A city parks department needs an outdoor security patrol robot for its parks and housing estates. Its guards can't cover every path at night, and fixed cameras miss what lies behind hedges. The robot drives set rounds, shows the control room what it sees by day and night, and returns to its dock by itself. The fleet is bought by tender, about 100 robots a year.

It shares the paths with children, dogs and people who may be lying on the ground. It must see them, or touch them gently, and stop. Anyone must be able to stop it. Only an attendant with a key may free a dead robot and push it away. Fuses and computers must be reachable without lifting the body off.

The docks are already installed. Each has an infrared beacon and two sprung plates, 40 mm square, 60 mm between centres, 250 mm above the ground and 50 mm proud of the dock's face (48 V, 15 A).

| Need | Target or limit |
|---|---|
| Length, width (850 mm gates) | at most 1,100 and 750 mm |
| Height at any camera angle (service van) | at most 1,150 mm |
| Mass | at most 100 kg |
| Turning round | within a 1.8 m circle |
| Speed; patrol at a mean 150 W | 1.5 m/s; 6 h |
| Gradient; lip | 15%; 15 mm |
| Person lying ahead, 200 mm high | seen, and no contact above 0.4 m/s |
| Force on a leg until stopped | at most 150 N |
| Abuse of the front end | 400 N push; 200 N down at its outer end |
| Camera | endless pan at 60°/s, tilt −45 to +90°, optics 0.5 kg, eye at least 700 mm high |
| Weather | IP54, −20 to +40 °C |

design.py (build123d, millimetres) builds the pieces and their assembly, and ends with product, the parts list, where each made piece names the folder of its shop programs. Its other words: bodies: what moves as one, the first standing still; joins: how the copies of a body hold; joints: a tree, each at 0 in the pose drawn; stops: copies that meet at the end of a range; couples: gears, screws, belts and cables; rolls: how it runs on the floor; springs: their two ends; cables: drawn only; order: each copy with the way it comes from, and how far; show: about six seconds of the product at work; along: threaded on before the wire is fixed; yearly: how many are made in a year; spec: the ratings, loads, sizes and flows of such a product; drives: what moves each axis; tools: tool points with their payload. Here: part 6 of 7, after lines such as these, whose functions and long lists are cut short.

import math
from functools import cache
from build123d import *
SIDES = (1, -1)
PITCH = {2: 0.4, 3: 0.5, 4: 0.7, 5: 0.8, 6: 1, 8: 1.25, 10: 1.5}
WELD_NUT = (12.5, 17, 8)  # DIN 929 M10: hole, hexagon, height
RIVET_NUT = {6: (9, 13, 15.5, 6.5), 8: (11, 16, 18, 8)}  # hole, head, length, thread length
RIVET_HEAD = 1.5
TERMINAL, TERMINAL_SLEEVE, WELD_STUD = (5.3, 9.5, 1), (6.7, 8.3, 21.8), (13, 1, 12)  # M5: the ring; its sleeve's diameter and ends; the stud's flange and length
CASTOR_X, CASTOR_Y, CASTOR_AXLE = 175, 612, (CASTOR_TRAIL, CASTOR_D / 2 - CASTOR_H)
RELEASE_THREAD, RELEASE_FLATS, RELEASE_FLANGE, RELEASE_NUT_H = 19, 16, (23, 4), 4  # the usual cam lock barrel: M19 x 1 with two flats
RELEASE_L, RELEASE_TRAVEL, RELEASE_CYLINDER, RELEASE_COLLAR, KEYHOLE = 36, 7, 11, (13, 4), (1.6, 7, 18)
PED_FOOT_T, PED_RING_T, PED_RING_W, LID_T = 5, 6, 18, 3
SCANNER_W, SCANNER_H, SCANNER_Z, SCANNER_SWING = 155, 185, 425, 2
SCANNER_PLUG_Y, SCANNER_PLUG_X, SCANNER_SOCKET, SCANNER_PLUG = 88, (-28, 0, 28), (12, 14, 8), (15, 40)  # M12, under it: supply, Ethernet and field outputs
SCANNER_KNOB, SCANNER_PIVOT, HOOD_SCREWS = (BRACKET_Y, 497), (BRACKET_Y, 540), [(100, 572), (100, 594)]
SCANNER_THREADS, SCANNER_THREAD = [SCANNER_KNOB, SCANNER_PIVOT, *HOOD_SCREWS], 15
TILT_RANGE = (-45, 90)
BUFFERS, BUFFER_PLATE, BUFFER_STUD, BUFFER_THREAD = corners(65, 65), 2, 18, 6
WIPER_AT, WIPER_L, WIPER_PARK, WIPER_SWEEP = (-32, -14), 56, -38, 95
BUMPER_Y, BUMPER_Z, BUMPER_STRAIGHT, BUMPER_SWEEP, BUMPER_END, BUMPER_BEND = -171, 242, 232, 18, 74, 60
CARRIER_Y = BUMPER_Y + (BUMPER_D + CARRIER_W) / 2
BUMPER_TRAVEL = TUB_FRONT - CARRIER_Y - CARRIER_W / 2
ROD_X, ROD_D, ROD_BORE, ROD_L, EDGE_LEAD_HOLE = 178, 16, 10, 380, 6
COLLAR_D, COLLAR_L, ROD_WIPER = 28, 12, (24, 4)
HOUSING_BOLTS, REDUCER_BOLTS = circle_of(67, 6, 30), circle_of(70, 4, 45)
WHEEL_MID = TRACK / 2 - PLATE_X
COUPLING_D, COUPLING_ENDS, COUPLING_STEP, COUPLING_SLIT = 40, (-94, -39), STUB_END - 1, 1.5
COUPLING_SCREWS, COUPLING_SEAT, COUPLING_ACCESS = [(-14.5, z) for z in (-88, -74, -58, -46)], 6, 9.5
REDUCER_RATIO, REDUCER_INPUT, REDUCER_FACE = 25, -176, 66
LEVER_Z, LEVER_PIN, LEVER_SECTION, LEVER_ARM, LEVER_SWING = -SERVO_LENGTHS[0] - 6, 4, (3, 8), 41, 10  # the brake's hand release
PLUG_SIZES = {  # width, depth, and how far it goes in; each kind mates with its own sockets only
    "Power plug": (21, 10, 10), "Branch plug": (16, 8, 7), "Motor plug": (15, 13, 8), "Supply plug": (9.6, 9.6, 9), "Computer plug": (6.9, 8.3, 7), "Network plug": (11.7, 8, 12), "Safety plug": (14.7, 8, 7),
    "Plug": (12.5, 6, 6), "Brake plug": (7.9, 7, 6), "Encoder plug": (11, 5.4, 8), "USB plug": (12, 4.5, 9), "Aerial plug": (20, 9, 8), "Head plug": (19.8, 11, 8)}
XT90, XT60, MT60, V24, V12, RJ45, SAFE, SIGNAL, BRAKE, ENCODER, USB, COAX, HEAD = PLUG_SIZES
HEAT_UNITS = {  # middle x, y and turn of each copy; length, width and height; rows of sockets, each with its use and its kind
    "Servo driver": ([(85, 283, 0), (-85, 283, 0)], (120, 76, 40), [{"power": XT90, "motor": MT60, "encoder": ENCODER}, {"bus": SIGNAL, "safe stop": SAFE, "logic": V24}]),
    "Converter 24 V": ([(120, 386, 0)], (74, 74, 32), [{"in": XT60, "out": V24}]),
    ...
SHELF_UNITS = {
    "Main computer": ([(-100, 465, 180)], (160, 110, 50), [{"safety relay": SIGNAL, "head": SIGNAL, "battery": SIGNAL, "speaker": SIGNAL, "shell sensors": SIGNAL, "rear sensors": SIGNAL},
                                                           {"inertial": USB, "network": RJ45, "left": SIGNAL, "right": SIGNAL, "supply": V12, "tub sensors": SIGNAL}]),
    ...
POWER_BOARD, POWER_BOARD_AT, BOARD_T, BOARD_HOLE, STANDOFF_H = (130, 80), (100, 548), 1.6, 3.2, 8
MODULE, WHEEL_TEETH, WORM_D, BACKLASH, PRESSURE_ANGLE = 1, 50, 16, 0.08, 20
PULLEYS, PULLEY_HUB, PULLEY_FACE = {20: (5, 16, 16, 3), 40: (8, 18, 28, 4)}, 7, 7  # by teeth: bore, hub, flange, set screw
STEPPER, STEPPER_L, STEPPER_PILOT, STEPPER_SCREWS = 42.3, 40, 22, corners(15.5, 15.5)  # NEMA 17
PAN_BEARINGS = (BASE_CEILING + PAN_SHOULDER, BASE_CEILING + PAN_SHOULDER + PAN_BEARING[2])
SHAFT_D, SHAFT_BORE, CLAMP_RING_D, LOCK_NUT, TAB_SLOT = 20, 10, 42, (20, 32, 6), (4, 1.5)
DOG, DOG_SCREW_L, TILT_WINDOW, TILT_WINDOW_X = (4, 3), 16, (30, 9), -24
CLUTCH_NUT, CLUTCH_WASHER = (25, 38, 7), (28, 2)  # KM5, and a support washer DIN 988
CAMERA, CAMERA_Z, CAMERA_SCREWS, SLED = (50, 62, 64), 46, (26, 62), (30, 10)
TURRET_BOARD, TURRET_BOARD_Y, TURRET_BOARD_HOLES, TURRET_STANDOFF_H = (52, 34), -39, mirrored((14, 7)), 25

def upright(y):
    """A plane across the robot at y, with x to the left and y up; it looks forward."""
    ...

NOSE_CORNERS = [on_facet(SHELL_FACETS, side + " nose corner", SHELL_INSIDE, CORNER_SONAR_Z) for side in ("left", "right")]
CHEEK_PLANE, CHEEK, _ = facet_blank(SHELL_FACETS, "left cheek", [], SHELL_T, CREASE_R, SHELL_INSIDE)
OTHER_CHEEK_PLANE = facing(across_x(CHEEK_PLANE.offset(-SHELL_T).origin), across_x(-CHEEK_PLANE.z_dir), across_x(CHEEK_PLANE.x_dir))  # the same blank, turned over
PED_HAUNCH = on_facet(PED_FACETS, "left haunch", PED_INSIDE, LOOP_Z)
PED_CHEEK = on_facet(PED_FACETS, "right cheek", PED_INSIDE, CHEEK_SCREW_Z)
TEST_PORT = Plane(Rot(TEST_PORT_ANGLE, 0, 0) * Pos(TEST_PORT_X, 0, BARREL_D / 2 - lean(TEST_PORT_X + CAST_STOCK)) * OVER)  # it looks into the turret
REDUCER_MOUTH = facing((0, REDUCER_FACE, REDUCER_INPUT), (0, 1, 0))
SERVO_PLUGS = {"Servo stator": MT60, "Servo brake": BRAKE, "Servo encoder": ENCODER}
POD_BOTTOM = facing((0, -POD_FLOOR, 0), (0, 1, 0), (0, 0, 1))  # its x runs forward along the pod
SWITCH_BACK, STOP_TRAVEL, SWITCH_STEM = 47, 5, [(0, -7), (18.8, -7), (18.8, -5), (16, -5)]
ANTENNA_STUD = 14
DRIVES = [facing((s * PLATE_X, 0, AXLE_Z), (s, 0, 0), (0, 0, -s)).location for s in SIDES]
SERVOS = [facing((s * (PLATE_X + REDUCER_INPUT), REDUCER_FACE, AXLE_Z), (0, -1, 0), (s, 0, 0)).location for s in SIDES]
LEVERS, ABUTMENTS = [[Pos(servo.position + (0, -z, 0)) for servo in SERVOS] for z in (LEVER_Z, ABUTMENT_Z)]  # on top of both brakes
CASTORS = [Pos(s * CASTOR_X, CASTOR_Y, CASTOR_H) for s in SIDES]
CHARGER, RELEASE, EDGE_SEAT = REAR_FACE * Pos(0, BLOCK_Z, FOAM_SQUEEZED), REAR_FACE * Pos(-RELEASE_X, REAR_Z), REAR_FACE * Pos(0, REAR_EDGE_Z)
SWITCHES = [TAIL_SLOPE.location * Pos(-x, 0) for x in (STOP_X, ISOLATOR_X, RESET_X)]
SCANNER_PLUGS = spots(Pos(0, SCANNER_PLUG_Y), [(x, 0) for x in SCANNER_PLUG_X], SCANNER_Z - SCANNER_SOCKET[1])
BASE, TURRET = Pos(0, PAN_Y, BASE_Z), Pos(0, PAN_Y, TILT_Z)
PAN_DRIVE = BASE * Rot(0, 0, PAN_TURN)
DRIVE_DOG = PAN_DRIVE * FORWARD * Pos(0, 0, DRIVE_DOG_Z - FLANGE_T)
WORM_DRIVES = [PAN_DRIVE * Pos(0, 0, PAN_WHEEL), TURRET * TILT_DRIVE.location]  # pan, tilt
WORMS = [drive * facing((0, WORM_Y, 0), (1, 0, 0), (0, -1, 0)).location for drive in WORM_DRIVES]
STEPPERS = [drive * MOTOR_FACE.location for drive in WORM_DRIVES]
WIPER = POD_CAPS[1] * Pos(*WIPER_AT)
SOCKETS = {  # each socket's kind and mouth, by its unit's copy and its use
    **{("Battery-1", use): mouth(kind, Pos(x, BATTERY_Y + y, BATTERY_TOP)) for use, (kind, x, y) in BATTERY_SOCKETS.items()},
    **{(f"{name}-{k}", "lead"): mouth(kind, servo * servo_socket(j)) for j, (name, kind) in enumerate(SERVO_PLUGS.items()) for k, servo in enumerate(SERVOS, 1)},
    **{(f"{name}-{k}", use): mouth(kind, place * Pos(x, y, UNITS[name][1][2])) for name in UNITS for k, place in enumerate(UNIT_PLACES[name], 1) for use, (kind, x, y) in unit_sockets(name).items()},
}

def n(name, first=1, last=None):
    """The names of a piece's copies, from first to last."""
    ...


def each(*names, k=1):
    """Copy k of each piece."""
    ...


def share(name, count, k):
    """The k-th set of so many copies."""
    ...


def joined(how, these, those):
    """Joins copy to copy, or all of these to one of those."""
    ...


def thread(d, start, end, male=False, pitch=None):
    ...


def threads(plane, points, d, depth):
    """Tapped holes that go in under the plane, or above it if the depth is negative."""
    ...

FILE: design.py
def made(name, material, finish, **more):
    return {name: {"folder": name.lower().replace(" ", "_"), "material": material, "finish": finish, **more}}


def bought(name, sold_as, material=None, finish=None, grams=None, **more):
    known = {"material": material, "finish": finish, "grams": grams}
    return {name: {"bought": sold_as, **{word: value for word, value in known.items() if value}, **more}}


def put(copies, way=None, travel=None):
    return {"put": copies, **({"from": list(way), "travel": travel} if way else {})}


def bring(copies, *moves):
    """Comes in by several straight moves, which are listed from its place outward."""
    return {"put": copies, "path": [list(move) for move in moves]}


def group(name, *steps):
    return {"group": name, "steps": list(steps)}


def point(place, x=0, y=0, z=0):
    return [round(v, 3) for v in (place * Pos(x, y, z)).position]


def way(place, x=0, y=0, z=0):
    return [round(v, 6) for v in (place * Pos(x, y, z)).position - place.position]


UP, DOWN, AHEAD, BEHIND, LEFT, RIGHT = (0, 0, 1), (0, 0, -1), (0, -1, 0), (0, 1, 0), (1, 0, 0), (-1, 0, 0)
WHITE, BLUE, BEIGE, GREY = "#f1f2f3 paint", "#1f4fa8 paint", "#c5c8bd paint", "dark grey paint"
STEEL, SHEET, ALLOY, CAST, EPDM, FOAM = "mild steel S235", "aluminium 5052-H32", "aluminium 6061-T6", "aluminium A356", "rubber EPDM", "foam"
REDUCER = "right-angle planetary reducer 60 frame, 25:1, 40 N m rated, 80 N m peak, keyed shaft 14"
SERVO_MOTOR = "servo motor 60 frame, 48 V 400 W, 1.27 N m, 3000 rpm, with 24 V brake, hand release lever and 2500-line encoder"
WHEEL, CASTOR = "pneumatic wheel 3.00-4 with tube, split steel rim, 4 x M8 on 70", "swivel plate castor 160 x 40, round rubber tread, plate 140 x 110, 135 kg"
SCANNER = "outdoor laser scanner 190 degrees, 80 m, 24 V 22 W, Ethernet, field outputs, IP67"
STOP_BUTTON, RESET_BUTTON = "emergency stop switch for a keyed 22 mm hole, red mushroom 40, twist release, 2 NC", "push button switch for a keyed 22 mm hole, blue, 1 NO, IP67"
ISOLATOR = "load-break isolator switch 60 V DC 80 A, for a keyed 22 mm hole, front plate 48 with two pegs, IP65"
RELEASE_GEAR = "key lock release for two Bowden cables, flush pull-out cylinder, key retained while out, barrel M19 x 16 flats, with a position switch, IP65"
PLUG_KINDS = {  # what each is sold as, its colour and its grams
    XT90: ("XT90 plug, 2 poles of 90 A", "yellow", 8), XT60: ("XT60 plug, 2 poles of 60 A", "yellow", 4), MT60: ("MT60 plug, 3 poles of 60 A", "yellow", 5),
    V24: ("Mini-Fit latching plug, 4 poles of 9 A, for 24 V", "white", 2), V12: ("Micro-Fit latching plug, 4 poles of 5 A, for 12 V", "black", 1), RJ45: ("RJ45 plug with boot", "blue", 2),
    SAFE: ("latching terminal plug of the stop circuit, with a coding pin for its own socket", "orange", 3), SIGNAL: ("JST XA latching signal plug, 4 poles", "grey", 1), BRAKE: ("JST VH latching plug, 2 poles", "white", 1),
    ENCODER: ("shielded encoder plug, 6 poles, IEEE 1394 shape", "black", 4), USB: ("USB A plug", "black", 3), COAX: ("FAKRA plug for three coaxial lines", "purple", 6),
    HEAD: ("screw terminal plug, 5 poles of 8 A, 3.81 pitch", "green", 4)}
STEPPER_MOTOR, SLIP_RING = "NEMA stepper motor 17, 42 x 40, D shaft 5, 0.42 N m", "capsule slip ring 22 mm, 12 tracks of 2 A, Ethernet"
WIPER_MOTOR, KNOB = "micro gear motor with flange, 12 V 30 rpm, 0.1 N m, encoder", "star grip 25 with a stud M5 x 16"
MOUNT, BUFFER = "rubber vibration mount 20 x 20, M6 stud 18 long and M6 bush", "rubber buffer mount 25 x 30 M6, two studs 18 mm"
PAN_BALLS, WORM_BALLS = "ball bearing 6007-2RS, 35 x 62 x 14", "flanged ball bearing F698-2Z C3, 8 x 19 x 6"
D_SEAL = "self-adhesive hollow D-seal strip 12 x 10, EPDM sponge"
SEALING, STAINLESS = "A2 sealing screw with O-ring", {"material": "stainless steel 304", "finish": "stainless steel"}
GRADES = {"A2": STAINLESS, "stainless": STAINLESS, "brass": {"material": "brass", "finish": "brass"}}
SWITCH_THREAD, SWITCH_NUT_THREAD = [thread(22, (0, 0, -12), (0, 0, -0.5), True, 1.5)], [thread(22, (0, 0, 0), (0, 0, -6), pitch=1.5)]

# Metal threads without a nylon nut or tab washer go together with medium thread locker; the star knobs stay free. The foam is closed-cell EPDM.
# Both worms are packed with tacky synthetic gear grease, and run in for an hour before the head is closed.
PIECES = {
    **made("Tub", STEEL, BLUE), **made("Front panel", STEEL, BLUE), **made("Crossmember", STEEL, BLUE), **made("Rear panel", STEEL, BLUE),
    **made("Side rail", STEEL, GREY), **made("Cross tube", STEEL, GREY), **made("Post", STEEL, GREY), **made("Deck beam", STEEL, GREY),
    **made("Drive plate", STEEL, GREY), **made("Castor beam", STEEL, GREY), **made("Post cap", STEEL, GREY), **made("Drive shim", "stainless steel 304", "stainless steel"),
    **made("Axle housing", ALLOY, "aluminium"), **made("Axle", "steel C45", "zinc steel"), **made("Wheel hub", "steel C45", "zinc steel"),
    **made("Bumper tube", "stainless steel 304", "stainless steel"), **made("Bumper carrier", "stainless steel 304", BLUE), **made("Bumper rod", "stainless steel 304", "stainless steel"),
    **made("Bumper spring", "stainless steel 304", "stainless steel"), **made("Rod bush", "acetal (POM)", "black plastic"),
    **made("Battery tray", SHEET, "aluminium"), **made("Battery strap", SHEET, "aluminium"), **made("Battery pad", EPDM, "black rubber"),
    **made("Belly plate", SHEET, "aluminium"), **made("Belly gasket", FOAM, "black rubber"), **made("Electronics tray", SHEET, "aluminium"), **made("Power board", "FR4", "green"),
    **made("Contact block", "acetal (POM)", "black plastic"), **made("Block gasket", FOAM, "black rubber"), **made("Charging contact", "brass C360", "nickel"), **made("Edge rail", SHEET, "aluminium"),
    **made("Ledge seal", FOAM, "black rubber"), **made("Tail shim", SHEET, "aluminium"), **made("Shell", SHEET, WHITE), **made("Fender cheek", SHEET, WHITE), **made("Scanner well", SHEET, WHITE),
    **made("Pedestal front", SHEET, WHITE), **made("Pedestal back", SHEET, WHITE), **made("Pedestal foot", SHEET, WHITE), **made("Pedestal ring", SHEET, WHITE),
    **made("Pedestal lid", SHEET, WHITE), **made("Lid gasket", FOAM, "black rubber"), **made("Foot gasket", FOAM, "black rubber"),
    **made("Well gasket", FOAM, "black rubber"), **made("Scanner bracket", SHEET, WHITE), **made("Scanner hood", SHEET, WHITE), **made("Hatch cover", SHEET, WHITE), **made("Hatch gasket", FOAM, "black rubber"),
    **made("Damper plate", SHEET, "black paint"), **made("Damper collar", "aluminium 6063-T6", "black paint"), **made("Damper boot", EPDM, "black rubber"),
    **made("Head flange", ALLOY, BEIGE), **made("Head board", "FR4", "green"), **made("Turret board", "FR4", "green"), **made("Pod board", "FR4", "green"),
    **made("Pan base", CAST, BEIGE), **made("Pan spindle", "stainless steel 303", "stainless steel"), **made("Clamp ring", "stainless steel 304", "stainless steel"),
    **made("Worm wheel", "phosphor bronze", "bronze"), **made("Worm", "steel C45", "steel"), **made("Worm carrier", ALLOY, "aluminium"),
    **made("Clutch hub", "stainless steel 303", "stainless steel"), **made("Stop arm", "structural steel S355", "zinc steel"),
    **made("Turret housing", CAST, BEIGE), **made("Turret cover", CAST, BEIGE), **made("Turret gasket", EPDM, "black rubber"), **made("Tilt shaft", "stainless steel 303", "stainless steel"),
    **made("Pod body", "aluminium 6063-T6", BEIGE), **made("Pod hub", ALLOY, "aluminium"), **made("Pod gasket", EPDM, "black rubber"),
    **made("Rear cap", ALLOY, BEIGE), **made("Lamp cap", ALLOY, "#dcded8 paint"), **made("Camera cap", ALLOY, "#dcded8 paint"), **made("Sunshade", SHEET, BEIGE), **made("Camera sunshade", SHEET, BEIGE),
    **made("Camera sled", ALLOY, "aluminium"), **made("Wiper hub", ALLOY, "aluminium"), **made("Wiper arm", "stainless spring steel 301", "stainless steel", flexible=True), **made("Blade holder", "PA12", "black plastic"),
    **made("Lamp bracket", SHEET, "aluminium"), **made("Lamp board", "FR4", "black"), **made("Lens holder", "PA12", "black plastic"), **made("Drive dog", "PA12", "black plastic"),
    **made("Deck rib", SHEET, WHITE),

    **bought("Reducer case", REDUCER, "aluminium", "aluminium", 950, threads=threads(REDUCER_MOUTH, REDUCER_BOLTS, 5, 12)),
    **bought("Reducer output", REDUCER, "steel", "steel", 550), **bought("Reducer input", REDUCER, "steel", "steel", 200),
    **bought("Servo stator", SERVO_MOTOR, "aluminium", "black paint", 900), **bought("Servo rotor", SERVO_MOTOR, "steel", "steel", 350),
    **bought("Servo brake", SERVO_MOTOR, "steel", "black paint", 400), **bought("Servo encoder", SERVO_MOTOR, "PA6", "black plastic", 100),
    **bought("Brake lever", SERVO_MOTOR, "steel", "zinc steel", 28), **bought("Brake abutment", SERVO_MOTOR, "steel", "zinc steel", 7),
    **bought("Release body", RELEASE_GEAR, "stainless steel 303", "stainless steel", 53, threads=[thread(RELEASE_THREAD, (0, 0, -0.5), (0, 0, -RELEASE_L), True, 1)]), **bought("Release cylinder", RELEASE_GEAR, "brass", "nickel", 29),
    **bought("Release nut", "lock nut M19x1 for cam locks", "steel", "zinc steel", 4.3, threads=[thread(RELEASE_THREAD, (0, 0, 0), (0, 0, RELEASE_NUT_H), pitch=1)]),
    **bought("Coupling", "rigid clamp coupling 40 x 55, steel, bores 14 and 20 with keyways, 4 x M5", "steel", "blackened steel", 420, threads=threads(upright(-COUPLING_SLIT / 2), COUPLING_SCREWS, 5, -11)),
    **bought("Rim", WHEEL, "steel", "#d4d6d2 paint", 600), **bought("Tyre", WHEEL, "rubber", "#262626 rubber", 950),
    **bought("Castor plate", CASTOR, "steel", "zinc steel", 723), **bought("Castor fork", CASTOR, "steel", "zinc steel", 912), **bought("Castor wheel", CASTOR, "rubber", "black rubber", 667),
    **bought("Safety edge", "pressure-sensitive safety edge 28 mm, 8k2 monitored, moulded ends", "rubber", "black rubber", 220),
    **bought("Rear edge", "pressure-sensitive safety edge 20 x 40, 410 long, 8k2 monitored", "rubber", "black rubber", 170),
    **bought("Battery", "lithium iron phosphate battery 48 V 25 Ah, 50 A, 100 A peak, with protection board, thermistors and a 150 W heater fed from the charging inlet", "steel", "#2b3340 paint", 12000),
    **bought("Servo driver", "servo driver 48 V, 15 A rated, 30 A peak, CAN, with 24 V logic supply, safe torque off, safe stop, safe direction, safely limited speed and brake output", "aluminium", "black paint", 350),
    **bought("Converter 24 V", "isolated DC converter 48 V to 24 V, 10 A", "aluminium", "aluminium", 280), **bought("Converter 12 V", "isolated DC converter 48 V to 12 V, 10 A", "aluminium", "aluminium", 280),
    **bought("Contactor", "DC contactor 48 V 100 A with mirror contact, coil 24 V 3 W, in a distribution box", "PA6", "black plastic", 350),
    **bought("Precharge unit", "precharge relay 24 V with a resistor of 22 ohm, 25 W", "aluminium", "aluminium", 70), **bought("Main fuse", "fuse 58 V 60 A in its holder", "PA6", "black plastic", 80),
    **bought("Head coupler", "feed-through coupler for five poles and for RJ45", "PA6", "grey plastic", 45),
    **bought("Main computer", "fanless computer 12 V 25 W, CAN, RS-485, audio amplifier", "aluminium", "dark grey paint", 850),
    **bought("Vision computer", "vision computer 12 V 15 W", "aluminium", "dark grey paint", 480), **bought("Network switch", "Ethernet switch, 5 ports, 12 V 3 W", "steel", "dark grey paint", 220),
    **bought("Radio router", "4G and wireless LAN router with satellite receiver, 12 V 5 W", "aluminium", "black paint", 130), **bought("Inertial unit", "inertial measuring unit 5 V, USB", "aluminium", "red paint", 40),
    **bought("Safety relay", "configurable safety relay 24 V, two channels, with safety edge and field inputs, separately switched outputs, monitored reset, muting, timers and a data port", "PA6", "yellow plastic", 350),
    **bought("Charge guard", "ideal diode module 60 V with a 20 A fuse", "aluminium", "black paint", 70),
    **{kind: bought(kind, sold_as, "PA6", f"{colour} plastic", grams)[kind] for kind, (sold_as, colour, grams) in PLUG_KINDS.items()},
    **bought("Scanner plug", "M12 plug, straight, IP67, coded for its own socket", "PA6", "black plastic", 14, threads=[thread(SCANNER_SOCKET[0], (0, 0, 0), (0, 0, SCANNER_SOCKET[2]), pitch=1)]),
    **bought("Ring terminal", "insulated ring terminal for M5, 4 to 6 mm2, tinned copper", "copper", "nickel", 1.6),
    **bought("Slot sonar", "ultrasonic sensor 100 x 19, 12 V, RS-485, lobe 70 x 20 degrees, 2.5 m, two self-testing field outputs, IP67", "ABS", "black plastic", 45), **bought("Corner sonar", "ultrasonic sensor 44 x 25, 12 V, RS-485, IP67", "ABS", "black plastic", 20),
    **bought("Nose sonar", "ultrasonic sensor 22 mm, 12 V, RS-485, IP67", "ABS", "black plastic", 15), **bought("Ranger", "infrared range sensor 16 mm, 12 V, RS-485, IP67", "ABS", "#16233f plastic", 10),
    **bought("Rear sonar", "ultrasonic sensor 22 mm, 12 V, RS-485, IP67", "ABS", "black plastic", 15), **bought("Dock receiver", "infrared beacon receiver 16 mm, 12 V, RS-485, IP67", "ABS", "#16233f plastic", 10),
    **bought("Speaker", "waterproof loudspeaker 57 x 17, 4 ohm, 5 W", "steel", "black paint", 50),
    **bought("Stop button body", STOP_BUTTON, "PA6", "yellow plastic", 14, threads=SWITCH_THREAD), **bought("Stop button head", STOP_BUTTON, "PA6", "red plastic", 14),
    **bought("Stop button nut", STOP_BUTTON, "PA6", "grey plastic", 4, threads=SWITCH_NUT_THREAD), **bought("Stop button contacts", STOP_BUTTON, "PA6", "grey plastic", 28),
    **bought("Isolator body", ISOLATOR, "PA6", "yellow plastic", 28, threads=SWITCH_THREAD), **bought("Isolator knob", ISOLATOR, "PA6", "red plastic", 15),
    **bought("Isolator nut", ISOLATOR, "PA6", "grey plastic", 4, threads=SWITCH_NUT_THREAD), **bought("Isolator contacts", ISOLATOR, "PA6", "grey plastic", 200),
    **bought("Reset button body", RESET_BUTTON, "PA6", "black plastic", 14, threads=SWITCH_THREAD), **bought("Reset button head", RESET_BUTTON, "PA6", "blue plastic", 5),
    **bought("Reset button nut", RESET_BUTTON, "PA6", "grey plastic", 4, threads=SWITCH_NUT_THREAD), **bought("Reset button contacts", RESET_BUTTON, "PA6", "grey plastic", 20),
    **bought("Antenna", "puck antenna for 4G, wireless LAN and satellites, M12 stud", "ASA", "white plastic", 80, threads=[thread(12, (0, 0, 0), (0, 0, -ANTENNA_STUD), True, 1)]),
    **bought("Scanner body", SCANNER, "aluminium", "#c9c8b4 paint", 3200, threads=[
        *[t for s in SIDES for t in threads(Plane.YZ.offset(s * SCANNER_W / 2), SCANNER_THREADS, 5, s * SCANNER_THREAD)],
        *[thread(SCANNER_SOCKET[0], point(plug), point(plug, z=SCANNER_SOCKET[1]), True, 1) for plug in SCANNER_PLUGS]]),
    **bought("Scanner optics", SCANNER, "PC", "#101114 plastic", 490), **bought("Scanner display", SCANNER, "PC", "black plastic", 0.3),
    **bought("Star knob", KNOB, "PA6", "black plastic", 4.5), **bought("Knob stud", KNOB, "steel", "zinc steel", 4.1, threads=[thread(5, (0, 0, 0), (0, 0, -16), True)]),
    **bought("Slip ring stator", SLIP_RING, "ABS", "black plastic", 25), **bought("Slip ring rotor", SLIP_RING, "ABS", "black plastic", 10),
    **bought("Stepper caps", STEPPER_MOTOR, "aluminium", "aluminium", 53, threads=threads(Plane.XY, STEPPER_SCREWS, 3, 4.5)),
    **bought("Stepper stator", STEPPER_MOTOR, "steel", "black paint", 223), **bought("Stepper shaft", STEPPER_MOTOR, "stainless steel 303", "steel", 4),
    **{key: value for name, teeth, grams in (("Motor pulley", 20, 6), ("Worm pulley", 40, 15)) for bore, hub, _, screw in [PULLEYS[teeth]] for key, value in bought(
        name, f"timing pulley GT2, {teeth} teeth, 6 mm belt, bore {bore}", "aluminium", "aluminium", grams, threads=[thread(screw, (bore / 2, 0, PULLEY_HUB / 2), (hub / 2, 0, PULLEY_HUB / 2))]).items()},
    **bought("Belt", "timing belt round-tooth 2 mm, 6 wide, endless, 140 long, 70 teeth", "rubber", "black rubber", 1.1, flexible=True),
    **bought("Home switch", "Hall switch 5 to 24 V in a flat case", "PA6", "black plastic", 4),
    **bought("Camera", "zoom camera block 30x, day and night, 12 to 24 V 6 W, Ethernet, with two relay outputs", "steel", "black paint", 280, threads=threads(POD_BOTTOM.offset(SLED[1]), [(z, 0) for z in CAMERA_SCREWS], 3, -7)),
    **bought("Camera window", "coated glass window 50 x 3", "glass", "clear", 15), **bought("Lamp window", "toughened glass window, oval 83 x 75 x 3", "glass", "clear", 38),
    **bought("Wiper motor", WIPER_MOTOR, "steel", "zinc steel", 12), **bought("Wiper shaft", WIPER_MOTOR, "steel", "steel", 1.5), **bought("Wiper blade", "wiper rubber 44 long", "rubber", "black rubber", 0.4),
    **bought("Lamp lens", "LED collimator lens 20 mm, 15 degrees", "acrylic", "#8f949c plastic", 2),

    **bought("Axle bearing inner", "BEARING 6204"), **bought("Axle bearing outer", "BEARING 6204"), **bought("Tilt bearing inner", "BEARING 6004"), **bought("Tilt bearing outer", "BEARING 6004"),
    **bought("Pan bearing inner", PAN_BALLS, "bearing steel", "steel", 50), **bought("Pan bearing outer", PAN_BALLS, "bearing steel", "steel", 105),
    **bought("Worm bearing inner", WORM_BALLS, "bearing steel", "steel", 2.5), **bought("Worm bearing outer", WORM_BALLS, "bearing steel", "steel", 6),
    **bought("Axle seal", "rotary shaft seal 25 x 40 x 7, type AS, nbr", "rubber", "black rubber", 12), **bought("Tilt seal", "rotary shaft seal 20 x 35 x 7, type AS, nbr", "rubber", "black rubber", 10),
    **bought("Pan seal", "rotary shaft seal 40 x 62 x 7, type AS, nbr", "rubber", "black rubber", 27), **bought("Seal sleeve", "hardened inner ring IR 20 x 25 x 17", "bearing steel", "steel", 24),
    **bought("Axle circlip", "bore circlip DIN 472 47 x 1.75, groove 49.5 x 1.85", "spring steel", "blackened steel", 6.5, flexible=True), **bought("Pan circlip", "bore circlip DIN 472 62 x 2, groove 65 x 2.15", "spring steel", "blackened steel", 12, flexible=True),
    **bought("Tilt circlip", "shaft circlip DIN 471 20 x 1.2, groove 19 x 1.3", "spring steel", "blackened steel", 1.3, flexible=True), **bought("Worm circlip", "shaft circlip DIN 471 8 x 0.8, groove 7.6 x 0.9", "spring steel", "blackened steel", 0.2, flexible=True),
    **bought("Hub key", "key DIN 6885 form A, 6 x 6 x 25", "steel C45", "steel", 6.7), **bought("Coupling key", "key DIN 6885 form A, 5 x 5 x 25", "steel C45", "steel", 4.7),
    **bought("Servo key", "key DIN 6885 form A, 5 x 5 x 20", "steel C45", "steel", 3.7), **bought("Axle key", "key DIN 6885 form A, 6 x 6 x 22", "steel C45", "steel", 5.8),
    **bought("Wheel key", "key DIN 6885 form A, 6 x 6 x 14", "steel C45", "steel", 3.6), **bought("Arm key", "key DIN 6885 form A, 6 x 6 x 14", "steel C45", "steel", 3.6),
    **bought("Disc spring", "disc spring DIN 2093 B 40, 40 x 20.4 x 1.5, 2.65 high", "spring steel", "blackened steel", 11), **bought("Clutch washer", "hardened support washer DIN 988 SS 20 x 28 x 2", "spring steel", "steel", 4.7),
    **bought("Tab washer", "tab washer MB4, DIN 5406", "steel", "steel", 3.5),
    **bought("Rod wiper", "rod wiper seal 16 x 24 x 4, nbr", "rubber", "black rubber", 1), **bought("Carrier plug", "tube end plug or cap, plug for tube 25 x 25 x 1-2.5", "LDPE", "black plastic", 3.7),
    **bought("Rod collar", "shaft collar DIN 705 A 16", "steel", "zinc steel", 38, threads=[thread(6, (ROD_D / 2, 0, COLLAR_L / 2), (COLLAR_D / 2, 0, COLLAR_L / 2))]),
    **bought("Lock nut", "bearing lock nut KM4, M20x1", "steel", "blackened steel", 19, threads=[thread(SHAFT_D, (0, 0, 0), (0, 0, LOCK_NUT[2]), pitch=1)]),
    **bought("Clutch nut", "bearing lock nut KM5, M25x1.5", "steel", "blackened steel", 25, threads=[thread(CLUTCH_NUT[0], (0, 0, 0), (0, 0, CLUTCH_NUT[2]), pitch=1.5)]),
    **bought("Weld nut", "hexagon weld nut DIN 929 M10", "steel", GREY, 10.5, threads=[thread(10, (0, 0, -0.9), (0, 0, WELD_NUT[2]))]),
    **bought("Frame stud", "earthing weld stud M5 x 12 with a flange of 13, tinned steel", "steel", "zinc steel", 2.7, threads=[thread(5, (0, 0, 2), (0, 0, WELD_STUD[2]), True)]),
    **{key: value for name, d, length, grams in (("Wheel bolt", 8, 16, 15.9), ("Castor bolt", 10, 20, 27.6), ("Pedestal bolt", 8, 30, 20.3)) for key, value in bought(
        name, f"hex flange bolt M{d} x {length}, class 8.8, zinc plated, DIN 6921", "steel", "zinc steel", grams, threads=[thread(d, (0, 0, -2 * PITCH[d]), (0, 0, -length), True)]).items()},
    **{key: value for d, (_, _, length, full) in RIVET_NUT.items() for key, value in bought(
        f"Rivet nut M{d}", f"blind rivet nut M{d}, flat head, sheet 0.5-3, steel", "steel", "zinc steel", 0.8 * d, threads=[thread(d, (0, 0, RIVET_HEAD - length + full), (0, 0, RIVET_HEAD - length))]).items()},
    **bought("Mount foot", MOUNT, "steel", "zinc steel", 8.6, threads=[thread(6, (0, 0, 0), (0, 0, -BUFFER_STUD), True)]), **bought("Mount rubber", MOUNT, "rubber", "black rubber", 5.6),
    **bought("Mount plate", MOUNT, "steel", "zinc steel", 5.8, threads=[thread(6, (0, 0, 0), (0, 0, BUFFER_THREAD))]),
    **bought("Buffer plate", BUFFER, "steel", "zinc steel", 11, threads=[thread(6, (0, 0, 0), (0, 0, -BUFFER_STUD), True)]), **bought("Buffer rubber", BUFFER, "rubber", "black rubber", 14),
    **{name: bought(name, f"brass standoff M3 x {height}, male and female", "brass", "brass", grams, threads=[thread(3, (0, 0, 0), (0, 0, -6), True), thread(3, (0, 0, height), (0, 0, height - 6))])[name]
       for name, height, grams in (("Standoff", STANDOFF_H, 1.8), ("Turret standoff", TURRET_STANDOFF_H, 5.5))},
    **bought("Pod set screw", "set screw with dog point ISO 4028 M6 x 16", "steel", "blackened steel", 2.8, threads=[thread(6, (0, 0, 0), (0, 0, DOG_SCREW_L - DOG[1]), True)]),
    **bought("Beam sleeve", "steel spacer sleeve 6.4 x 12 x 30", "steel", "zinc steel", 19),
    **bought("Breather", "membrane breather vent M5, IP67", "stainless steel 303", "stainless steel", 3, threads=[thread(5, (0, 0, 0), (0, 0, -LID_T - 2), True)]),
    **bought("Shade spacer", "aluminium round spacer M4 x 5, plain, outside 8", "aluminium", "aluminium", 0.5),
    **bought("Gasket spacer", "spacer ring 5.3 x 10 x 2, stainless", "stainless steel 304", "stainless steel", 0.9),
    **bought("Cap shim", "shim ring 3.2 x 6 x 0.8, stainless", "stainless steel 304", "stainless steel", 0.13), **bought("Turret shim", "shim ring 4.2 x 7 x 0.8, stainless", "stainless steel 304", "stainless steel", 0.16),
    **bought("Base O-ring", "O-ring 147 x 1.5, nbr", "rubber", "black rubber", 1),
    **bought("Slit cord", "EPDM cord 2 x 2", "rubber", "black rubber", 0.1), **bought("Nose seal", f"{D_SEAL}, cut to 499", FOAM, "black rubber", 12), **bought("Tail seal", f"{D_SEAL}, cut to 501", FOAM, "black rubber", 12),
    **bought("Tail washer", "large washer 5.3 x 20 x 1.5, stainless", "stainless steel 304", "stainless steel", 3.5),
    **bought("Cable bush", "nylon cable bush for a 22 mm hole", "PA6", "black plastic", 1), **bought("Window liner", "nylon grommet strip for cable holes", "PA6", "black plastic", 0.4),
    **bought("Cable gland", "GLAND M12"), **bought("Gland nut", "lock nut M12x1.5 for cable glands", "PA6", "black plastic", 1, threads=[thread(12, (0, 0, 0), (0, 0, 5), pitch=1.5)]),

    **{name: {"bought": standard, **next((words for word, words in GRADES.items() if word in standard.split()), {})} for standard, names in {
        "ISO4762 M2x5": ["Wiper screw"], "ISO4762 M2x5 A2": ["Leaf screw"], "TAPPING 2.2x4.5 A2": ["Blade screw"], "ISO4762 M3x6": ["Board screw"], "ISO4762 M3x8": ["Slip ring screw", "Stepper screw"], "ISO4762 M3x10": ["Home screw"], "ISO4762 M3x16": ["Holder screw"],
        "ISO4762 M4x8": ["Computer screw"], "ISO4762 M5x16": ["Servo screw"], "ISO4762 M5x16 12.9": ["Coupling screw"], "ISO4762 M5x20": ["Reducer screw"], "ISO4762 M6x8": ["Tray screw"], "ISO4762 M6x20": ["Strap screw"], "ISO10642 M3x16": ["Camera screw"],
        "ISO4762 M4x20 A2": ["Turret screw"], "ISO4762 M5x12 A2": ["Pivot screw"], "ISO7380 M4x16 A2": ["Shade screw"], "ISO7380 M5x20 A2": ["Tail screw"],
        "ISO7380 M5x10 A2": ["Hood screw"], "ISO10642 M5x16 A2": ["Spindle screw"], "ISO10642 M6x16 A2": ["Base screw"],
        f"ISO4762 M3x12 {SEALING}": ["Cap screw"], f"ISO4762 M4x16 {SEALING}": ["Carrier screw"], f"ISO4762 M6x20 {SEALING}": ["Housing screw"], f"ISO7380 M4x12 {SEALING}": ["Sled screw"], f"ISO7380 M5x8 {SEALING}": ["Bracket screw", "Rail screw"],
        f"ISO10642 M4x8 {SEALING}": ["Test plug"], f"ISO10642 M4x12 {SEALING}": ["Pod screw"],
        f"ISO7380 M5x10 {SEALING}": ["Belly screw", "Hatch screw"], f"ISO7380 M5x12 {SEALING}": ["Lid screw", "Cheek screw"], f"ISO7380 M5x16 {SEALING}": ["Block screw"], f"ISO7380 M6x40 {SEALING}": ["Deck screw"],
        "ISO4026 M3x5": ["Motor pulley screw"], "ISO4026 M4x5": ["Worm pulley screw"], "ISO4026 M5x6": ["Arm screw"], "ISO4026 M6x8": ["Collar screw"], "ISO4026 M3x4 A2": ["Wiper hub screw", "Drive dog screw"],
        "ISO4032 M4 stainless sealing nut with O-ring": ["Shade nut"], "ISO4032 M5 brass": ["Contact nut"], "ISO4035 M12x1": ["Antenna nut"],
        "ISO10511 M4": ["Driver nut", "Coupler nut"], "ISO7040 M5": ["Terminal nut", "Cheek nut"], "ISO7040 M6": ["Buffer nut"], "ISO10511 M16x1.5": ["Axle nut"],
        "ISO7089 M10": ["Foot washer"], "ISO7089 M16": ["Axle washer"], "ISO2338 3x8 A2": ["Park pin"], "ISO2338 4x12": ["Turret dowel"], "ISO2338 4x20 A2": ["Carrier dowel"], "ISO2338 8x20": ["Stop pin"],
        "ORING 3x1": ["Wiper O-ring"], "ORING 5x1.5": ["Contact O-ring"], "ORING 20x1.5": ["Hub O-ring"],
        "INSERT M3x3": ["Drive dog insert"], "CLINCH M4": ["Clinch nut M4"], "CLINCH M5": ["Clinch nut M5"], "STUD M4x12": ["Driver stud", "Coupler stud"], "STUD M5x12": ["Shell stud"], "MAGNET 4x2": ["Home magnet"]}.items() for name in names},
}

SIDE_NAMES, HEAD_AXES = ("left", "right"), ("pan", "tilt")
WORM_DRIVE_FIXED = lambda k: [*each("Worm carrier", "Stepper caps", "Stepper stator", "Belt", "Home switch", "Home screw", k=k), *share("Worm bearing outer", 2, k), *share("Stepper screw", 4, k), *share("Carrier screw", 2, k), *share("Carrier dowel", 2, k)]
CLUTCH = lambda k: each("Worm wheel", "Clutch hub", "Disc spring", "Wheel key", "Home magnet", k=k)  # one with its shaft, though the wheel slips on the hub above 8 N m
BODIES = {
    "chassis": ["Tub-1"],
    **{f"{side} wheel": [*each("Axle", "Seal sleeve", "Hub key", "Axle key", "Coupling", "Coupling key", "Reducer output", "Wheel hub", "Axle washer", "Axle nut", "Rim", "Tyre", k=k),
                         *share("Axle bearing inner", 2, k), *share("Coupling screw", 4, k), *share("Wheel bolt", 4, k)] for k, side in enumerate(SIDE_NAMES, 1)},
    **{f"{side} rotor": each("Servo rotor", "Servo key", "Reducer input", k=k) for k, side in enumerate(SIDE_NAMES, 1)},
    **{f"{side} brake lever": n("Brake lever", k) for k, side in enumerate(SIDE_NAMES, 1)},
    **{f"{side} castor fork": n("Castor fork", k) for k, side in enumerate(SIDE_NAMES, 1)},
    **{f"{side} castor wheel": n("Castor wheel", k) for k, side in enumerate(SIDE_NAMES, 1)},
    "bumper": [*each("Bumper tube", "Safety edge", "Bumper carrier"), *[copy for name in ("Carrier plug", "Bumper rod", "Rod collar", "Collar screw") for copy in n(name, 1, 2)]],
    "scanner": [*each("Scanner body", "Scanner optics", "Scanner display", "Scanner hood"), *n("Scanner plug", 1, 3), *n("Hood screw", 1, 4), *n("Pivot screw", 1, 2), *n("Star knob", 1, 2), *n("Knob stud", 1, 2)],
    "turret": [*each("Turret housing", "Turret cover", "Turret gasket", "Turret board", "Test plug", "Pan spindle", "Clamp ring", "Tab washer", "Lock nut", "Slip ring rotor", "Drive dog", "Drive dog insert", "Drive dog screw"), *CLUTCH(1), *WORM_DRIVE_FIXED(2),
               *[copy for name in ("Pan bearing inner", "Turret dowel", "Tilt bearing outer", "Tilt seal", "Stop pin", "Turret standoff") for copy in n(name, 1, 2)],
               *n("Spindle screw", 1, 3), *n("Turret screw", 1, 3), *n("Turret shim", 1, 3), *n("Board screw", 13, 14)],
    "pods": [*each("Tilt shaft", "Window liner", "Clutch nut", "Clutch washer", "Stop arm", "Arm key", "Arm screw", "Lamp cap", "Camera cap", "Camera sled", "Camera", "Camera window", "Wiper motor", "Wiper O-ring"),
             *each("Lamp bracket", "Lamp board", "Lens holder", "Lamp window", "Sunshade", "Camera sunshade", "Pod board", "Park pin"), *CLUTCH(2), *n("Standoff", 9, 12), *n("Board screw", 9, 12),
             *n("Tilt circlip", 1, 2), *n("Clinch nut M4", 17, 18), *n("Pod screw", 1, 8), *n("Cap screw", 1, 16), *n("Cap shim", 1, 16), *n("Lamp lens", 1, 7),
             *[copy for name in ("Tilt bearing inner", "Pod body", "Pod hub", "Hub O-ring", "Rear cap", "Camera screw", "Wiper screw", "Holder screw") for copy in n(name, 1, 2)],
             *[copy for name in ("Pod set screw", "Pod gasket", "Shade spacer", "Shade screw", "Shade nut", "Sled screw") for copy in n(name, 1, 4)]],
    **{f"{axis} worm": [*each("Worm", "Worm pulley", "Worm pulley screw", k=k), *share("Worm bearing inner", 2, k), *share("Worm circlip", 2, k)] for k, axis in enumerate(HEAD_AXES, 1)},
    **{f"{axis} motor shaft": each("Stepper shaft", "Motor pulley", "Motor pulley screw", k=k) for k, axis in enumerate(HEAD_AXES, 1)},
    "wiper": [*each("Wiper shaft", "Wiper hub", "Wiper hub screw", "Wiper arm", "Blade holder", "Wiper blade"), *n("Leaf screw", 1, 2), *n("Blade screw", 1, 2)],
    "stop button": ["Stop button head-1"],
    "reset button": ["Reset button head-1"],
    "isolator": ["Isolator knob-1"],
    "brake release": ["Release cylinder-1"],
}


def hinge(name, on, place, axis=None, moves=None, **more):
    """About the place's own z, unless an axis is given."""
    return {"name": name, "type": "hinge", "on": on, "moves": moves or name, "at": point(place), "axis": list(axis or way(place, z=1)), **more}


JOINTS = [
    *[hinge(f"{side} wheel", "chassis", drive * Pos(0, 0, WHEEL_MID), LEFT) for side, drive in zip(SIDE_NAMES, DRIVES)],
    *[hinge(f"{side} rotor", "chassis", servo) for side, servo in zip(SIDE_NAMES, SERVOS)],
    *[hinge(f"{side} castor swivel", "chassis", castor, moves=f"{side} castor fork") for side, castor in zip(SIDE_NAMES, CASTORS)],
    *[hinge(f"{side} castor wheel", f"{side} castor fork", castor * Pos(0, *CASTOR_AXLE), LEFT) for side, castor in zip(SIDE_NAMES, CASTORS)],
    {"name": "bumper", "type": "slide", "on": "chassis", "moves": "bumper", "at": [0, CARRIER_Y, BUMPER_Z], "axis": list(BEHIND), "range": [0, BUMPER_TRAVEL]},
    hinge("scanner", "chassis", Pos(0, *SCANNER_PIVOT), LEFT, range=[-SCANNER_SWING, SCANNER_SWING], holds_by=each("Knob stud", "Scanner bracket")),
    hinge("pan", "chassis", BASE * Pos(0, 0, PAN_BEARINGS[1]), moves="turret"),
    hinge("tilt", "turret", TURRET, RIGHT, "pods", range=list(TILT_RANGE)),
    *[hinge(f"{axis} worm", on, place) for axis, on, place in zip(HEAD_AXES, ("chassis", "turret"), WORMS)],
    *[hinge(f"{axis} motor shaft", on, place) for axis, on, place in zip(HEAD_AXES, ("chassis", "turret"), STEPPERS)],
    hinge("wiper", "pods", WIPER, range=[0, WIPER_SWEEP]),
    *[{"name": name.lower(), "type": "slide", "on": "chassis", "moves": name.lower(), "at": point(place), "axis": way(place, z=-1), "range": [0, STOP_TRAVEL], "holds_by": each(f"{name} body", f"{name} head")}
      for name, place in (("Stop button", SWITCHES[0]), ("Reset button", SWITCHES[2]))],
    {"name": "brake release", "type": "slide", "on": "chassis", "moves": "brake release", "at": point(RELEASE), "axis": list(BEHIND), "range": [0, RELEASE_TRAVEL], "holds_by": each("Release body", "Release cylinder")},
    *[hinge(f"{side} brake lever", "chassis", place, RIGHT, range=[0, LEVER_SWING]) for side, place in zip(SIDE_NAMES, LEVERS)],
    hinge("isolator", "chassis", SWITCHES[1], range=[0, 90], holds_by=each("Isolator body", "Isolator knob")),
]

COUPLES = [
    *[{"follows": f"{side} rotor", "drive": f"{side} wheel", "ratio": s * REDUCER_RATIO, "between": each("Reducer input", "Reducer output", k=k), "unit": True} for k, (side, s) in enumerate(zip(SIDE_NAMES, SIDES), 1)],
    *[{"follows": f"{axis} worm", "drive": axis, "ratio": s * WHEEL_TEETH, "between": each("Worm", "Worm wheel", k=k)} for k, (axis, s) in enumerate(zip(HEAD_AXES, SIDES), 1)],
    *[{"follows": f"{axis} motor shaft", "drive": f"{axis} worm", "between": each("Motor pulley", "Worm pulley", k=k), "belt": f"Belt-{k}"} for k, axis in enumerate(HEAD_AXES, 1)],
    *[{"follows": f"{side} brake lever", "drive": "brake release", "ratio": LEVER_SWING / RELEASE_TRAVEL, "cable": True} for side in SIDE_NAMES],
]

PLUGS = {socket: f"{kind}-{k}" for kind in PLUG_SIZES for k, socket in enumerate([socket for socket, (own, _) in SOCKETS.items() if own == kind], 1)}
twice = lambda name, count=2: [f"{name}-{k}" for k in (1, 2) for _ in range(count)]
JOINS = [
    *joined("weld", each("Front panel", "Crossmember", "Rear panel"), ["Tub-1"]), ["Front panel-1", "Crossmember-1", "weld"],
    *[[tube, rail, "weld"] for rail in n("Side rail", 1, 2) for tube in [*n("Cross tube", 1, 2), "Castor beam-1"]],
    *joined("weld", n("Post", 1, 4), n("Side rail", 1, 2) * 2), *joined("weld", n("Post", 1, 4), n("Post cap", 1, 4)),
    *joined("weld", n("Drive plate", 1, 2), n("Side rail", 1, 2)), *joined("weld", n("Weld nut", 1, 8), ["Castor beam-1"]), ["Frame stud-1", "Side rail-1", "weld"],
    *joined("weld", ["Bumper tube-1", *n("Bumper rod", 1, 2)], ["Bumper carrier-1"]), *joined("weld", ["Scanner well-1", "Deck rib-1", *n("Fender cheek", 1, 2)], ["Shell-1"]), ["Damper collar-1", "Damper plate-1", "weld"],
    ["Pedestal front-1", "Pedestal back-1", "weld"], *[[plate, wall, "weld"] for plate in each("Pedestal foot", "Pedestal ring") for wall in each("Pedestal front", "Pedestal back")],

    *joined("crimp", n("Rivet nut M6", 1, 8), n("Side rail", 1, 2) * 2 + twice("Cross tube")),  # upset behind the tube's wall by a pulling tool
    *joined("crimp", n("Rivet nut M8", 1, 6), twice("Deck beam", 3)),  # upset likewise
    *joined("press", n("Clinch nut M4", 1, 18), ["Electronics tray-1"] * 16 + ["Lamp bracket-1"] * 2), *joined("press", n("Clinch nut M5", 1, 35), ["Rear panel-1"] * 11 + ["Shell-1"] * 14 + ["Tub-1"] * 10),
    *joined("press", n("Driver stud", 1, 12), ["Belly plate-1"]), *joined("press", n("Coupler stud", 1, 2), ["Pedestal lid-1"]), ["Shell stud-1", "Shell-1", "press"],
    *joined("press", n("Axle bearing inner", 1, 4), twice("Axle")), *joined("press", n("Axle seal", 1, 2), n("Axle housing", 1, 2)), *joined("press", n("Carrier plug", 1, 2), ["Bumper carrier-1"]),
    *joined("press", [*n("Pan bearing outer", 1, 2), "Pan seal-1"], ["Pan base-1"]), *joined("press", n("Carrier dowel", 1, 4), ["Pan base-1"] * 2 + ["Turret housing-1"] * 2),
    *joined("press", n("Worm bearing inner", 1, 4), twice("Worm")),
    *joined("press", n("Tilt seal", 1, 2), each("Turret housing", "Turret cover")), *joined("press", n("Tilt bearing inner", 1, 2), ["Tilt shaft-1"]),
    *joined("press", n("Turret dowel", 1, 2), ["Turret housing-1"]), *joined("press", n("Stop pin", 1, 2), ["Turret cover-1"]), ["Park pin-1", "Camera cap-1", "press"],
    *[[plug, unit, "press"] for (unit, _), plug in PLUGS.items()],  # each latches in its socket and lets go under a thumb
    *joined("press", each("Stop button contacts", "Reset button contacts", "Isolator contacts"), each("Stop button body", "Reset button body", "Isolator body")),  # locked on by a bayonet lever
    *joined("snap", n("Rod bush", 1, 4), twice("Cross tube")),
    *joined("clamp", twice("Coupling"), each("Axle", "Reducer output") + each("Axle", "Reducer output", k=2)),

    ["Safety edge-1", "Bumper tube-1", "glue"], ["Rear edge-1", "Edge rail-1", "glue"], *joined("glue", n("Battery pad", 1, 4), ["Battery tray-1"] * 2 + n("Battery strap", 1, 2)),
    *joined("glue", n("Slot sonar", 1, 2) + n("Rod wiper", 1, 2), ["Front panel-1"]), *joined("glue", n("Ranger", 1, 3), ["Crossmember-1"]), *joined("glue", ["Nose sonar-1", "Speaker-1", *n("Corner sonar", 1, 2), *n("Slit cord", 1, 2)], ["Shell-1"]),
    *joined("glue", n("Rear sonar", 1, 2) + n("Dock receiver", 1, 2), ["Rear panel-1"]),
    ["Damper boot-1", "Damper plate-1", "glue"], ["Cable bush-1", "Head flange-1", "glue"], ["Window liner-1", "Tilt shaft-1", "glue"], *joined("glue", n("Home magnet", 1, 2), n("Clutch hub", 1, 2)),
    ["Camera window-1", "Camera cap-1", "glue"], ["Lamp window-1", "Lamp cap-1", "glue"], *joined("glue", n("Lamp lens", 1, 7), ["Lens holder-1"]),
    ["Wiper blade-1", "Blade holder-1", "glue"], ["Drive dog-1", "Slip ring rotor-1", "glue"], ["Drive dog insert-1", "Drive dog-1", "press"],
    *joined("glue", [*n("Ledge seal", 1, 2), *each("Nose seal", "Tail seal", "Belly gasket", "Block gasket", "Hatch gasket", "Foot gasket", "Lid gasket", "Well gasket")],  # by the foam's sticky side
            each("Tub", "Tub", "Front panel", "Rear panel", "Belly plate", "Rear panel", "Hatch cover", "Pedestal foot", "Pedestal lid", "Scanner well")),
    *joined("glue", [*n("Drive plate", 1, 2), *n("Drive shim", 1, 2), "Castor beam-1", "Damper plate-1", *n("Pod hub", 1, 2)],  # bedded in sealant against water; the screws carry the load
            [*n("Drive shim", 1, 2), *each("Tub", "Tub", "Rear panel", "Pedestal lid"), *n("Pod body", 1, 2)]),
]


def scaled(direction, length):
    return [length * v for v in direction]


def bearing(name, k):
    return each(f"{name} bearing inner", f"{name} bearing outer", k=k)


def wheel_drive_steps(k, out):
    inward, top = scaled(out, -1), way(DRIVES[k - 1], x=1)
    return [
        group(f"axle {k}", put(n("Axle", k)), put(bearing("Axle", 2 * k - 1), inward, 45), put(bearing("Axle", 2 * k), out, 85), put(n("Axle key", k), top, 30)),
        group(f"axle unit {k}", put(n("Axle housing", k)), put([f"@axle {k}"], inward, 195), put(n("Axle circlip", k), inward, 70), put(n("Axle seal", k), out, 70), put(n("Seal sleeve", k), out, 70),
              put(n("Hub key", k), top, 60), put(n("Coupling", k), inward, 70)),
        bring([f"@axle unit {k}"], scaled(inward, 130), scaled(UP, 400)), put(share("Housing screw", 6, k), out, 90),
    ]


def gear_motor_steps(k, out):
    inward = scaled(out, -1)
    return [
        group(f"reducer {k}", put(each("Reducer case", "Reducer output", "Reducer input", k=k)), put(n("Coupling key", k), way(DRIVES[k - 1], x=1), 40)),
        bring([f"@reducer {k}"], scaled(inward, 35), scaled(UP, 400)),
        *[bring(share("Reducer screw", 2, 2 * k - j), scaled(inward, 24), scaled(aside, 14), scaled(UP, 400)) for j, aside in enumerate((AHEAD, BEHIND))],
        bring(share("Coupling screw", 4, k), scaled(BEHIND, 60), scaled(UP, 400)),
        group(f"servo {k}", put(each("Servo stator", "Servo rotor", "Servo brake", "Servo encoder", "Brake lever", "Brake abutment", k=k)), put(n("Servo key", k), out, 40)),
        bring([f"@servo {k}"], scaled(BEHIND, 185), scaled(UP, 400)), bring(share("Servo screw", 4, k), scaled(BEHIND, 165), scaled(UP, 400)),
        put(n("Wheel hub", k), out, 60), put(n("Axle washer", k), out, 30), put(n("Axle nut", k), out, 30), put(each("Rim", "Tyre", k=k), out, 90), put(share("Wheel bolt", 4, k), out, 50),
    ]


def worm_drive(k):
    drive = WORM_DRIVES[k - 1]
    out, back, aside = way(drive, x=1), way(drive, x=-1), way(drive, y=-1)
    return group(f"{HEAD_AXES[k - 1]} drive", put(n("Worm carrier", k)), put(n("Worm", k), out, 55), put(bearing("Worm", 2 * k - 1), out, 30), put(bearing("Worm", 2 * k), back, 15),
                 put(n("Worm circlip", 2 * k - 1), out, 25), put(n("Worm circlip", 2 * k), back, 10), put(each("Stepper caps", "Stepper stator", "Stepper shaft", k=k), back, 70), put(share("Stepper screw", 4, k), out, 30),
                 put(each("Worm pulley", "Motor pulley", k=k), out, 25), put(each("Worm pulley screw", "Motor pulley screw", k=k), aside, 30),
                 {"put": n("Belt", k), "in_place": "wound"})  # walked over the small pulley's flange while the motor is slid in


def pod_steps(k, out, shade):
    inward = scaled(out, -1)
    return [
        group(f"hub {k}", put(n("Pod hub", k)), put(n("Hub O-ring", k), inward, 10)),
        group(f"pod {k}", put(n("Pod body", k)), bring([f"@hub {k}"], scaled(out, 15), scaled(AHEAD, 120)), put(share("Pod screw", 4, k), inward, 20),
              put(share("Shade spacer", 2, k), UP, 10), put(n(shade), UP, 115), put(share("Shade screw", 2, k), UP, 20),
              bring(n("Shade nut", 2 * k - 1), scaled(DOWN, 10), scaled(AHEAD, 90)), bring(n("Shade nut", 2 * k), scaled(DOWN, 10), scaled(BEHIND, 90))),
        put([f"@pod {k}"], out, 30), put(n("Pod set screw", 2 * k - 1), AHEAD, 120), put(n("Pod set screw", 2 * k), BEHIND, 160),
    ]


TAIL_OUT, TAIL_IN = way(SWITCHES[0], z=1), way(SWITCHES[0], z=-1)
UPPER_PLUGS = [  # of the leads from the upper body; they are reached through the hatch
    ("Main computer-1", "speaker"), ("Main computer-1", "shell sensors"), ("Network switch-1", "head"), ("Network switch-1", "scanner"),
    ("Main fuse-1", "isolator"), ("Safety relay-1", "stop"), ("Safety relay-1", "reset"), ("Safety relay-1", "scanner"), ("Radio router-1", "aerial")]
plugs_of = lambda *units: [plug for socket, plug in PLUGS.items() if socket[0].rpartition("-")[0] in units and socket not in UPPER_PLUGS]
HATCH_OUT = (0, 0.6, 0.8)  # along the pedestal's undercut
ORDER = [
    put(["Tub-1"]), put(n("Clinch nut M5", 26, 35), UP, 220), put(["Crossmember-1"], AHEAD, 60), put(["Front panel-1"], AHEAD, 60),
    group("rear wall", put(["Rear panel-1"]), put(n("Clinch nut M5", 1, 11), AHEAD, 10)), put(["@rear wall"], BEHIND, 280), bring(n("Rod wiper", 1, 2), scaled(BEHIND, 10), scaled(UP, 80)),
    group("castor support", put(["Castor beam-1"]), put(n("Weld nut", 1, 8), UP, 40)),
    group("frame", put(["Cross tube-1"]), put(["Side rail-1"], LEFT, 40), put(["Side rail-2"], RIGHT, 40), put(["Cross tube-2"], UP, 40), put(["@castor support"], DOWN, 40),
          put(["Frame stud-1"], UP, 20), put(["Drive plate-1"], LEFT, 20), put(["Drive plate-2"], RIGHT, 20), put(n("Post", 1, 4), UP, 20), put(n("Post cap", 1, 4), UP, 20),
          put(n("Rivet nut M6", 1, 8), UP, 25), put(n("Rod bush", 1, 2), BEHIND, 35), put(n("Rod bush", 3, 4), AHEAD, 35)),
    put(["@frame"], UP, 250), put(n("Drive shim", 1, 2), UP, 220),
    put(each("Castor plate", "Castor fork", "Castor wheel"), DOWN, 120), put(each("Castor plate", "Castor fork", "Castor wheel", k=2), DOWN, 120), *[put([bolt], DOWN, 25) for bolt in n("Castor bolt", 1, 8)],
    *wheel_drive_steps(1, LEFT), *wheel_drive_steps(2, RIGHT), *gear_motor_steps(1, LEFT), *gear_motor_steps(2, RIGHT),
    *[bring([PLUGS[copy, "lead"] for copy in each(*SERVO_PLUGS, k=k)], scaled(out, 15), scaled(BEHIND, 100), scaled(UP, 400)) for k, out in enumerate((LEFT, RIGHT), 1)],
    group("bumper bar", put(["Bumper carrier-1"]), put(["Bumper tube-1"], AHEAD, 60), put(n("Bumper rod", 1, 2), BEHIND, 30), put(["Safety edge-1"], AHEAD, 60),
          *[bring(n("Carrier plug", k), scaled(out, 13.3), scaled(UP, 40)) for k, out in enumerate((LEFT, RIGHT), 1)]),
    put(n("Rod collar", 1, 2), UP, 100), put(n("Bumper spring", 1, 2), UP, 100), put(["@bumper bar"], AHEAD, 400), put(n("Collar screw", 1, 2), UP, 60),
    group("power stage", put(["Belly plate-1"]), put(n("Driver stud", 1, 12), DOWN, 15), put(["Belly gasket-1"], UP, 15), put(n("Gasket spacer", 19, 28), UP, 15),
          put([*n("Servo driver", 1, 2), *each("Converter 24 V", "Converter 12 V", "Contactor", "Precharge unit")], UP, 20), put(n("Driver nut", 1, 12), UP, 70), put(plugs_of(*HEAT_UNITS), UP, 50)),
    put(["@power stage"], DOWN, 95), put(n("Belly screw", 1, 10), DOWN, 20),
    group("charging block", put(["Contact block-1"]), put(n("Contact O-ring", 1, 2), BEHIND, 10), put(n("Charging contact", 1, 2), BEHIND, 35), put(n("Contact nut", 1, 2), AHEAD, 25)),
    put(["Block gasket-1"], BEHIND, 10), put(n("Gasket spacer", 29, 32), BEHIND, 10), put(["@charging block"], BEHIND, 30), put(n("Block screw", 1, 4), BEHIND, 25),
    bring(n("Ring terminal", 1, 2), scaled(AHEAD, 15), scaled(UP, 110)), bring(n("Terminal nut", 1, 2), scaled(AHEAD, 15), scaled(UP, 110)), put(["Ring terminal-4"], UP, 60), put(["Terminal nut-4"], UP, 60),
    put(["Edge rail-1"], BEHIND, 20), put(n("Rail screw", 1, 3), BEHIND, 25), put(["Rear edge-1"], BEHIND, 25), put(n("Rear sonar", 1, 2) + n("Dock receiver", 1, 2), BEHIND, 50),
    put(each("Release body", "Release cylinder"), BEHIND, 80), bring(["Release nut-1"], scaled(AHEAD, 40), scaled(UP, 110)),
    group("padded tray", put(["Battery tray-1"]), put(n("Battery pad", 1, 2), UP, 100)), put(["@padded tray"], UP, 260),
    put(["Battery-1"], UP, 290),
    *[step for k in (1, 2) for step in (group(f"strap {k}", put(n("Battery strap", k)), put(n("Battery pad", 2 + k), DOWN, 90)), put([f"@strap {k}"], UP, 180))],
    put(n("Strap screw", 1, 4), UP, 220), put(plugs_of("Battery"), UP, 150),
    put(n("Slot sonar", 1, 2), AHEAD, 30), put(n("Ranger", 1, 3), AHEAD, 50), put(["Nose seal-1"], AHEAD, 15), put(["Tail seal-1"], BEHIND, 15), put(["Ledge seal-1"], LEFT, 100), put(["Ledge seal-2"], RIGHT, 100),
    *[put(each("Mount foot", "Mount rubber", "Mount plate", k=k), UP, 30) for k in (1, 2, 3, 4)],
    group("electronics", put(["Electronics tray-1"]), put(n("Clinch nut M4", 1, 16), DOWN, 25), put(each(*SHELF_UNITS), UP, 20), put(n("Computer screw", 1, 16), UP, 70),
          put(n("Standoff", 1, 4), UP, 20), put(["Power board-1"], UP, 70), put(n("Board screw", 1, 4), UP, 70), put(plugs_of(*SHELF_UNITS), UP, 60)),
    put(["@electronics"], UP, 220), put(n("Tray screw", 1, 4), UP, 20),

    group("cover", put(["Shell-1"]), put(["Fender cheek-1"], way(CHEEK_PLANE.location, z=1), 40), put(["Fender cheek-2"], way(OTHER_CHEEK_PLANE.location, z=-1), 40), put(["Scanner well-1"], DOWN, 220), put(["Deck rib-1"], DOWN, 220),
          put(n("Clinch nut M5", 12, 25), DOWN, 210), put(["Shell stud-1"], UP, 15), put(["Ring terminal-3"], DOWN, 210), put(["Terminal nut-3"], DOWN, 210),
          put(["Speaker-1"], BEHIND, 30), *[put(n(name, k), plane.z_dir, 25) for k, plane in enumerate(NOSE_CORNERS, 1) for name in ("Slit cord", "Corner sonar")],
          *[step for name, top in (("Isolator", "knob"), ("Stop button", "head"), ("Reset button", "head")) for step in (
              put(each(f"{name} body", f"{name} {top}"), TAIL_OUT, 30), put(each(f"{name} nut"), TAIL_IN, 25), put(each(f"{name} contacts"), TAIL_IN, 15))],
          put(["Cable gland-2"], DOWN, 210), put(["Gland nut-2"], UP, 15), put(["Well gasket-1"], UP, 60), put(["Nose sonar-1"], AHEAD, 30)),
    *[group(f"beam {k}", put(n("Deck beam", k)), put(share("Rivet nut M8", 3, k), UP, 25), put(share("Beam sleeve", 2, k), UP, 35)) for k in (1, 2)],
    group("pedestal", put(["Pedestal front-1"]), put(["Pedestal foot-1"], BEHIND, 330), put(["Pedestal ring-1"], UP, 20), put(["Pedestal back-1"], BEHIND, 90),
          put(["Cable gland-1"], PED_HAUNCH.z_dir, 15), bring(["Gland nut-1"], -PED_HAUNCH.z_dir * 70, scaled(UP, 100)),
          put(["Cheek screw-1"], PED_CHEEK.z_dir, 20), bring(["Cheek nut-1"], -PED_CHEEK.z_dir * 50, scaled(UP, 40)), put(["Foot gasket-1"], DOWN, 10)),
    group("hatch", put(["Hatch cover-1"]), put(["Antenna-1"], UP, 20), put(["Antenna nut-1", "Hatch gasket-1"], DOWN, 20), put(n("Gasket spacer", 9, 18), DOWN, 20)),

    worm_drive(1), worm_drive(2),
    *[group(f"{axis} wheel", put(n("Clutch hub", k)), put(n("Home magnet", k), way(WORM_DRIVES[k - 1], z=1), 15), put(n("Worm wheel", k), way(WORM_DRIVES[k - 1], z=-1), 15)) for k, axis in enumerate(HEAD_AXES, 1)],
    group("tilt axle", put(["Tilt shaft-1"]), put(["Clutch nut-1"], LEFT, 70), put(["Clutch washer-1"], LEFT, 65), put(["Disc spring-2"], LEFT, 65), put(["Wheel key-2", "Window liner-1"], AHEAD, 20),
          put(["@tilt wheel"], LEFT, 65), put(["Tilt circlip-1"], LEFT, 45), put(bearing("Tilt", 1), LEFT, 45)),
    group("turret lid", put(["Turret cover-1"]), put(n("Stop pin", 1, 2), LEFT, 75), put(["Tilt seal-2"], RIGHT, 15)),
    group("spindle", put(["Pan spindle-1"]), put(["Wheel key-1"], way(PAN_DRIVE, y=-1), 40)),
    group("turret unit", put(["Turret housing-1"]), put(["Tilt seal-1"], LEFT, 15), put(["Test plug-1"], -TEST_PORT.z_dir, 15), put(["@spindle"], DOWN, 45), put(n("Spindle screw", 1, 3), DOWN, 80),
          put(["@tilt axle"], RIGHT, 100), bring(["Home switch-2"], scaled(AHEAD, 11), scaled(RIGHT, 160)), put(["Home screw-2"], RIGHT, 160)),
    group("head floor", put(["Head flange-1"]), put([*n("Standoff", 5, 8), "Cable bush-1", "Base O-ring-1"], UP, 15), put(["Head board-1"], UP, 15), put(n("Board screw", 5, 8), UP, 15),
          put(each("Slip ring stator", "Slip ring rotor"), DOWN, 70), put(n("Slip ring screw", 1, 3), DOWN, 15),
          group("dog", put(["Drive dog-1"]), put(["Drive dog insert-1"], way(DRIVE_DOG, x=1), 10)), put(["@dog"], UP, 15), put(["Drive dog screw-1"], way(DRIVE_DOG, x=1), 20)),
    group("damper ring", put(["Damper plate-1"]), put(["Damper collar-1"], UP, 10), put(["Damper boot-1"], UP, 40)),
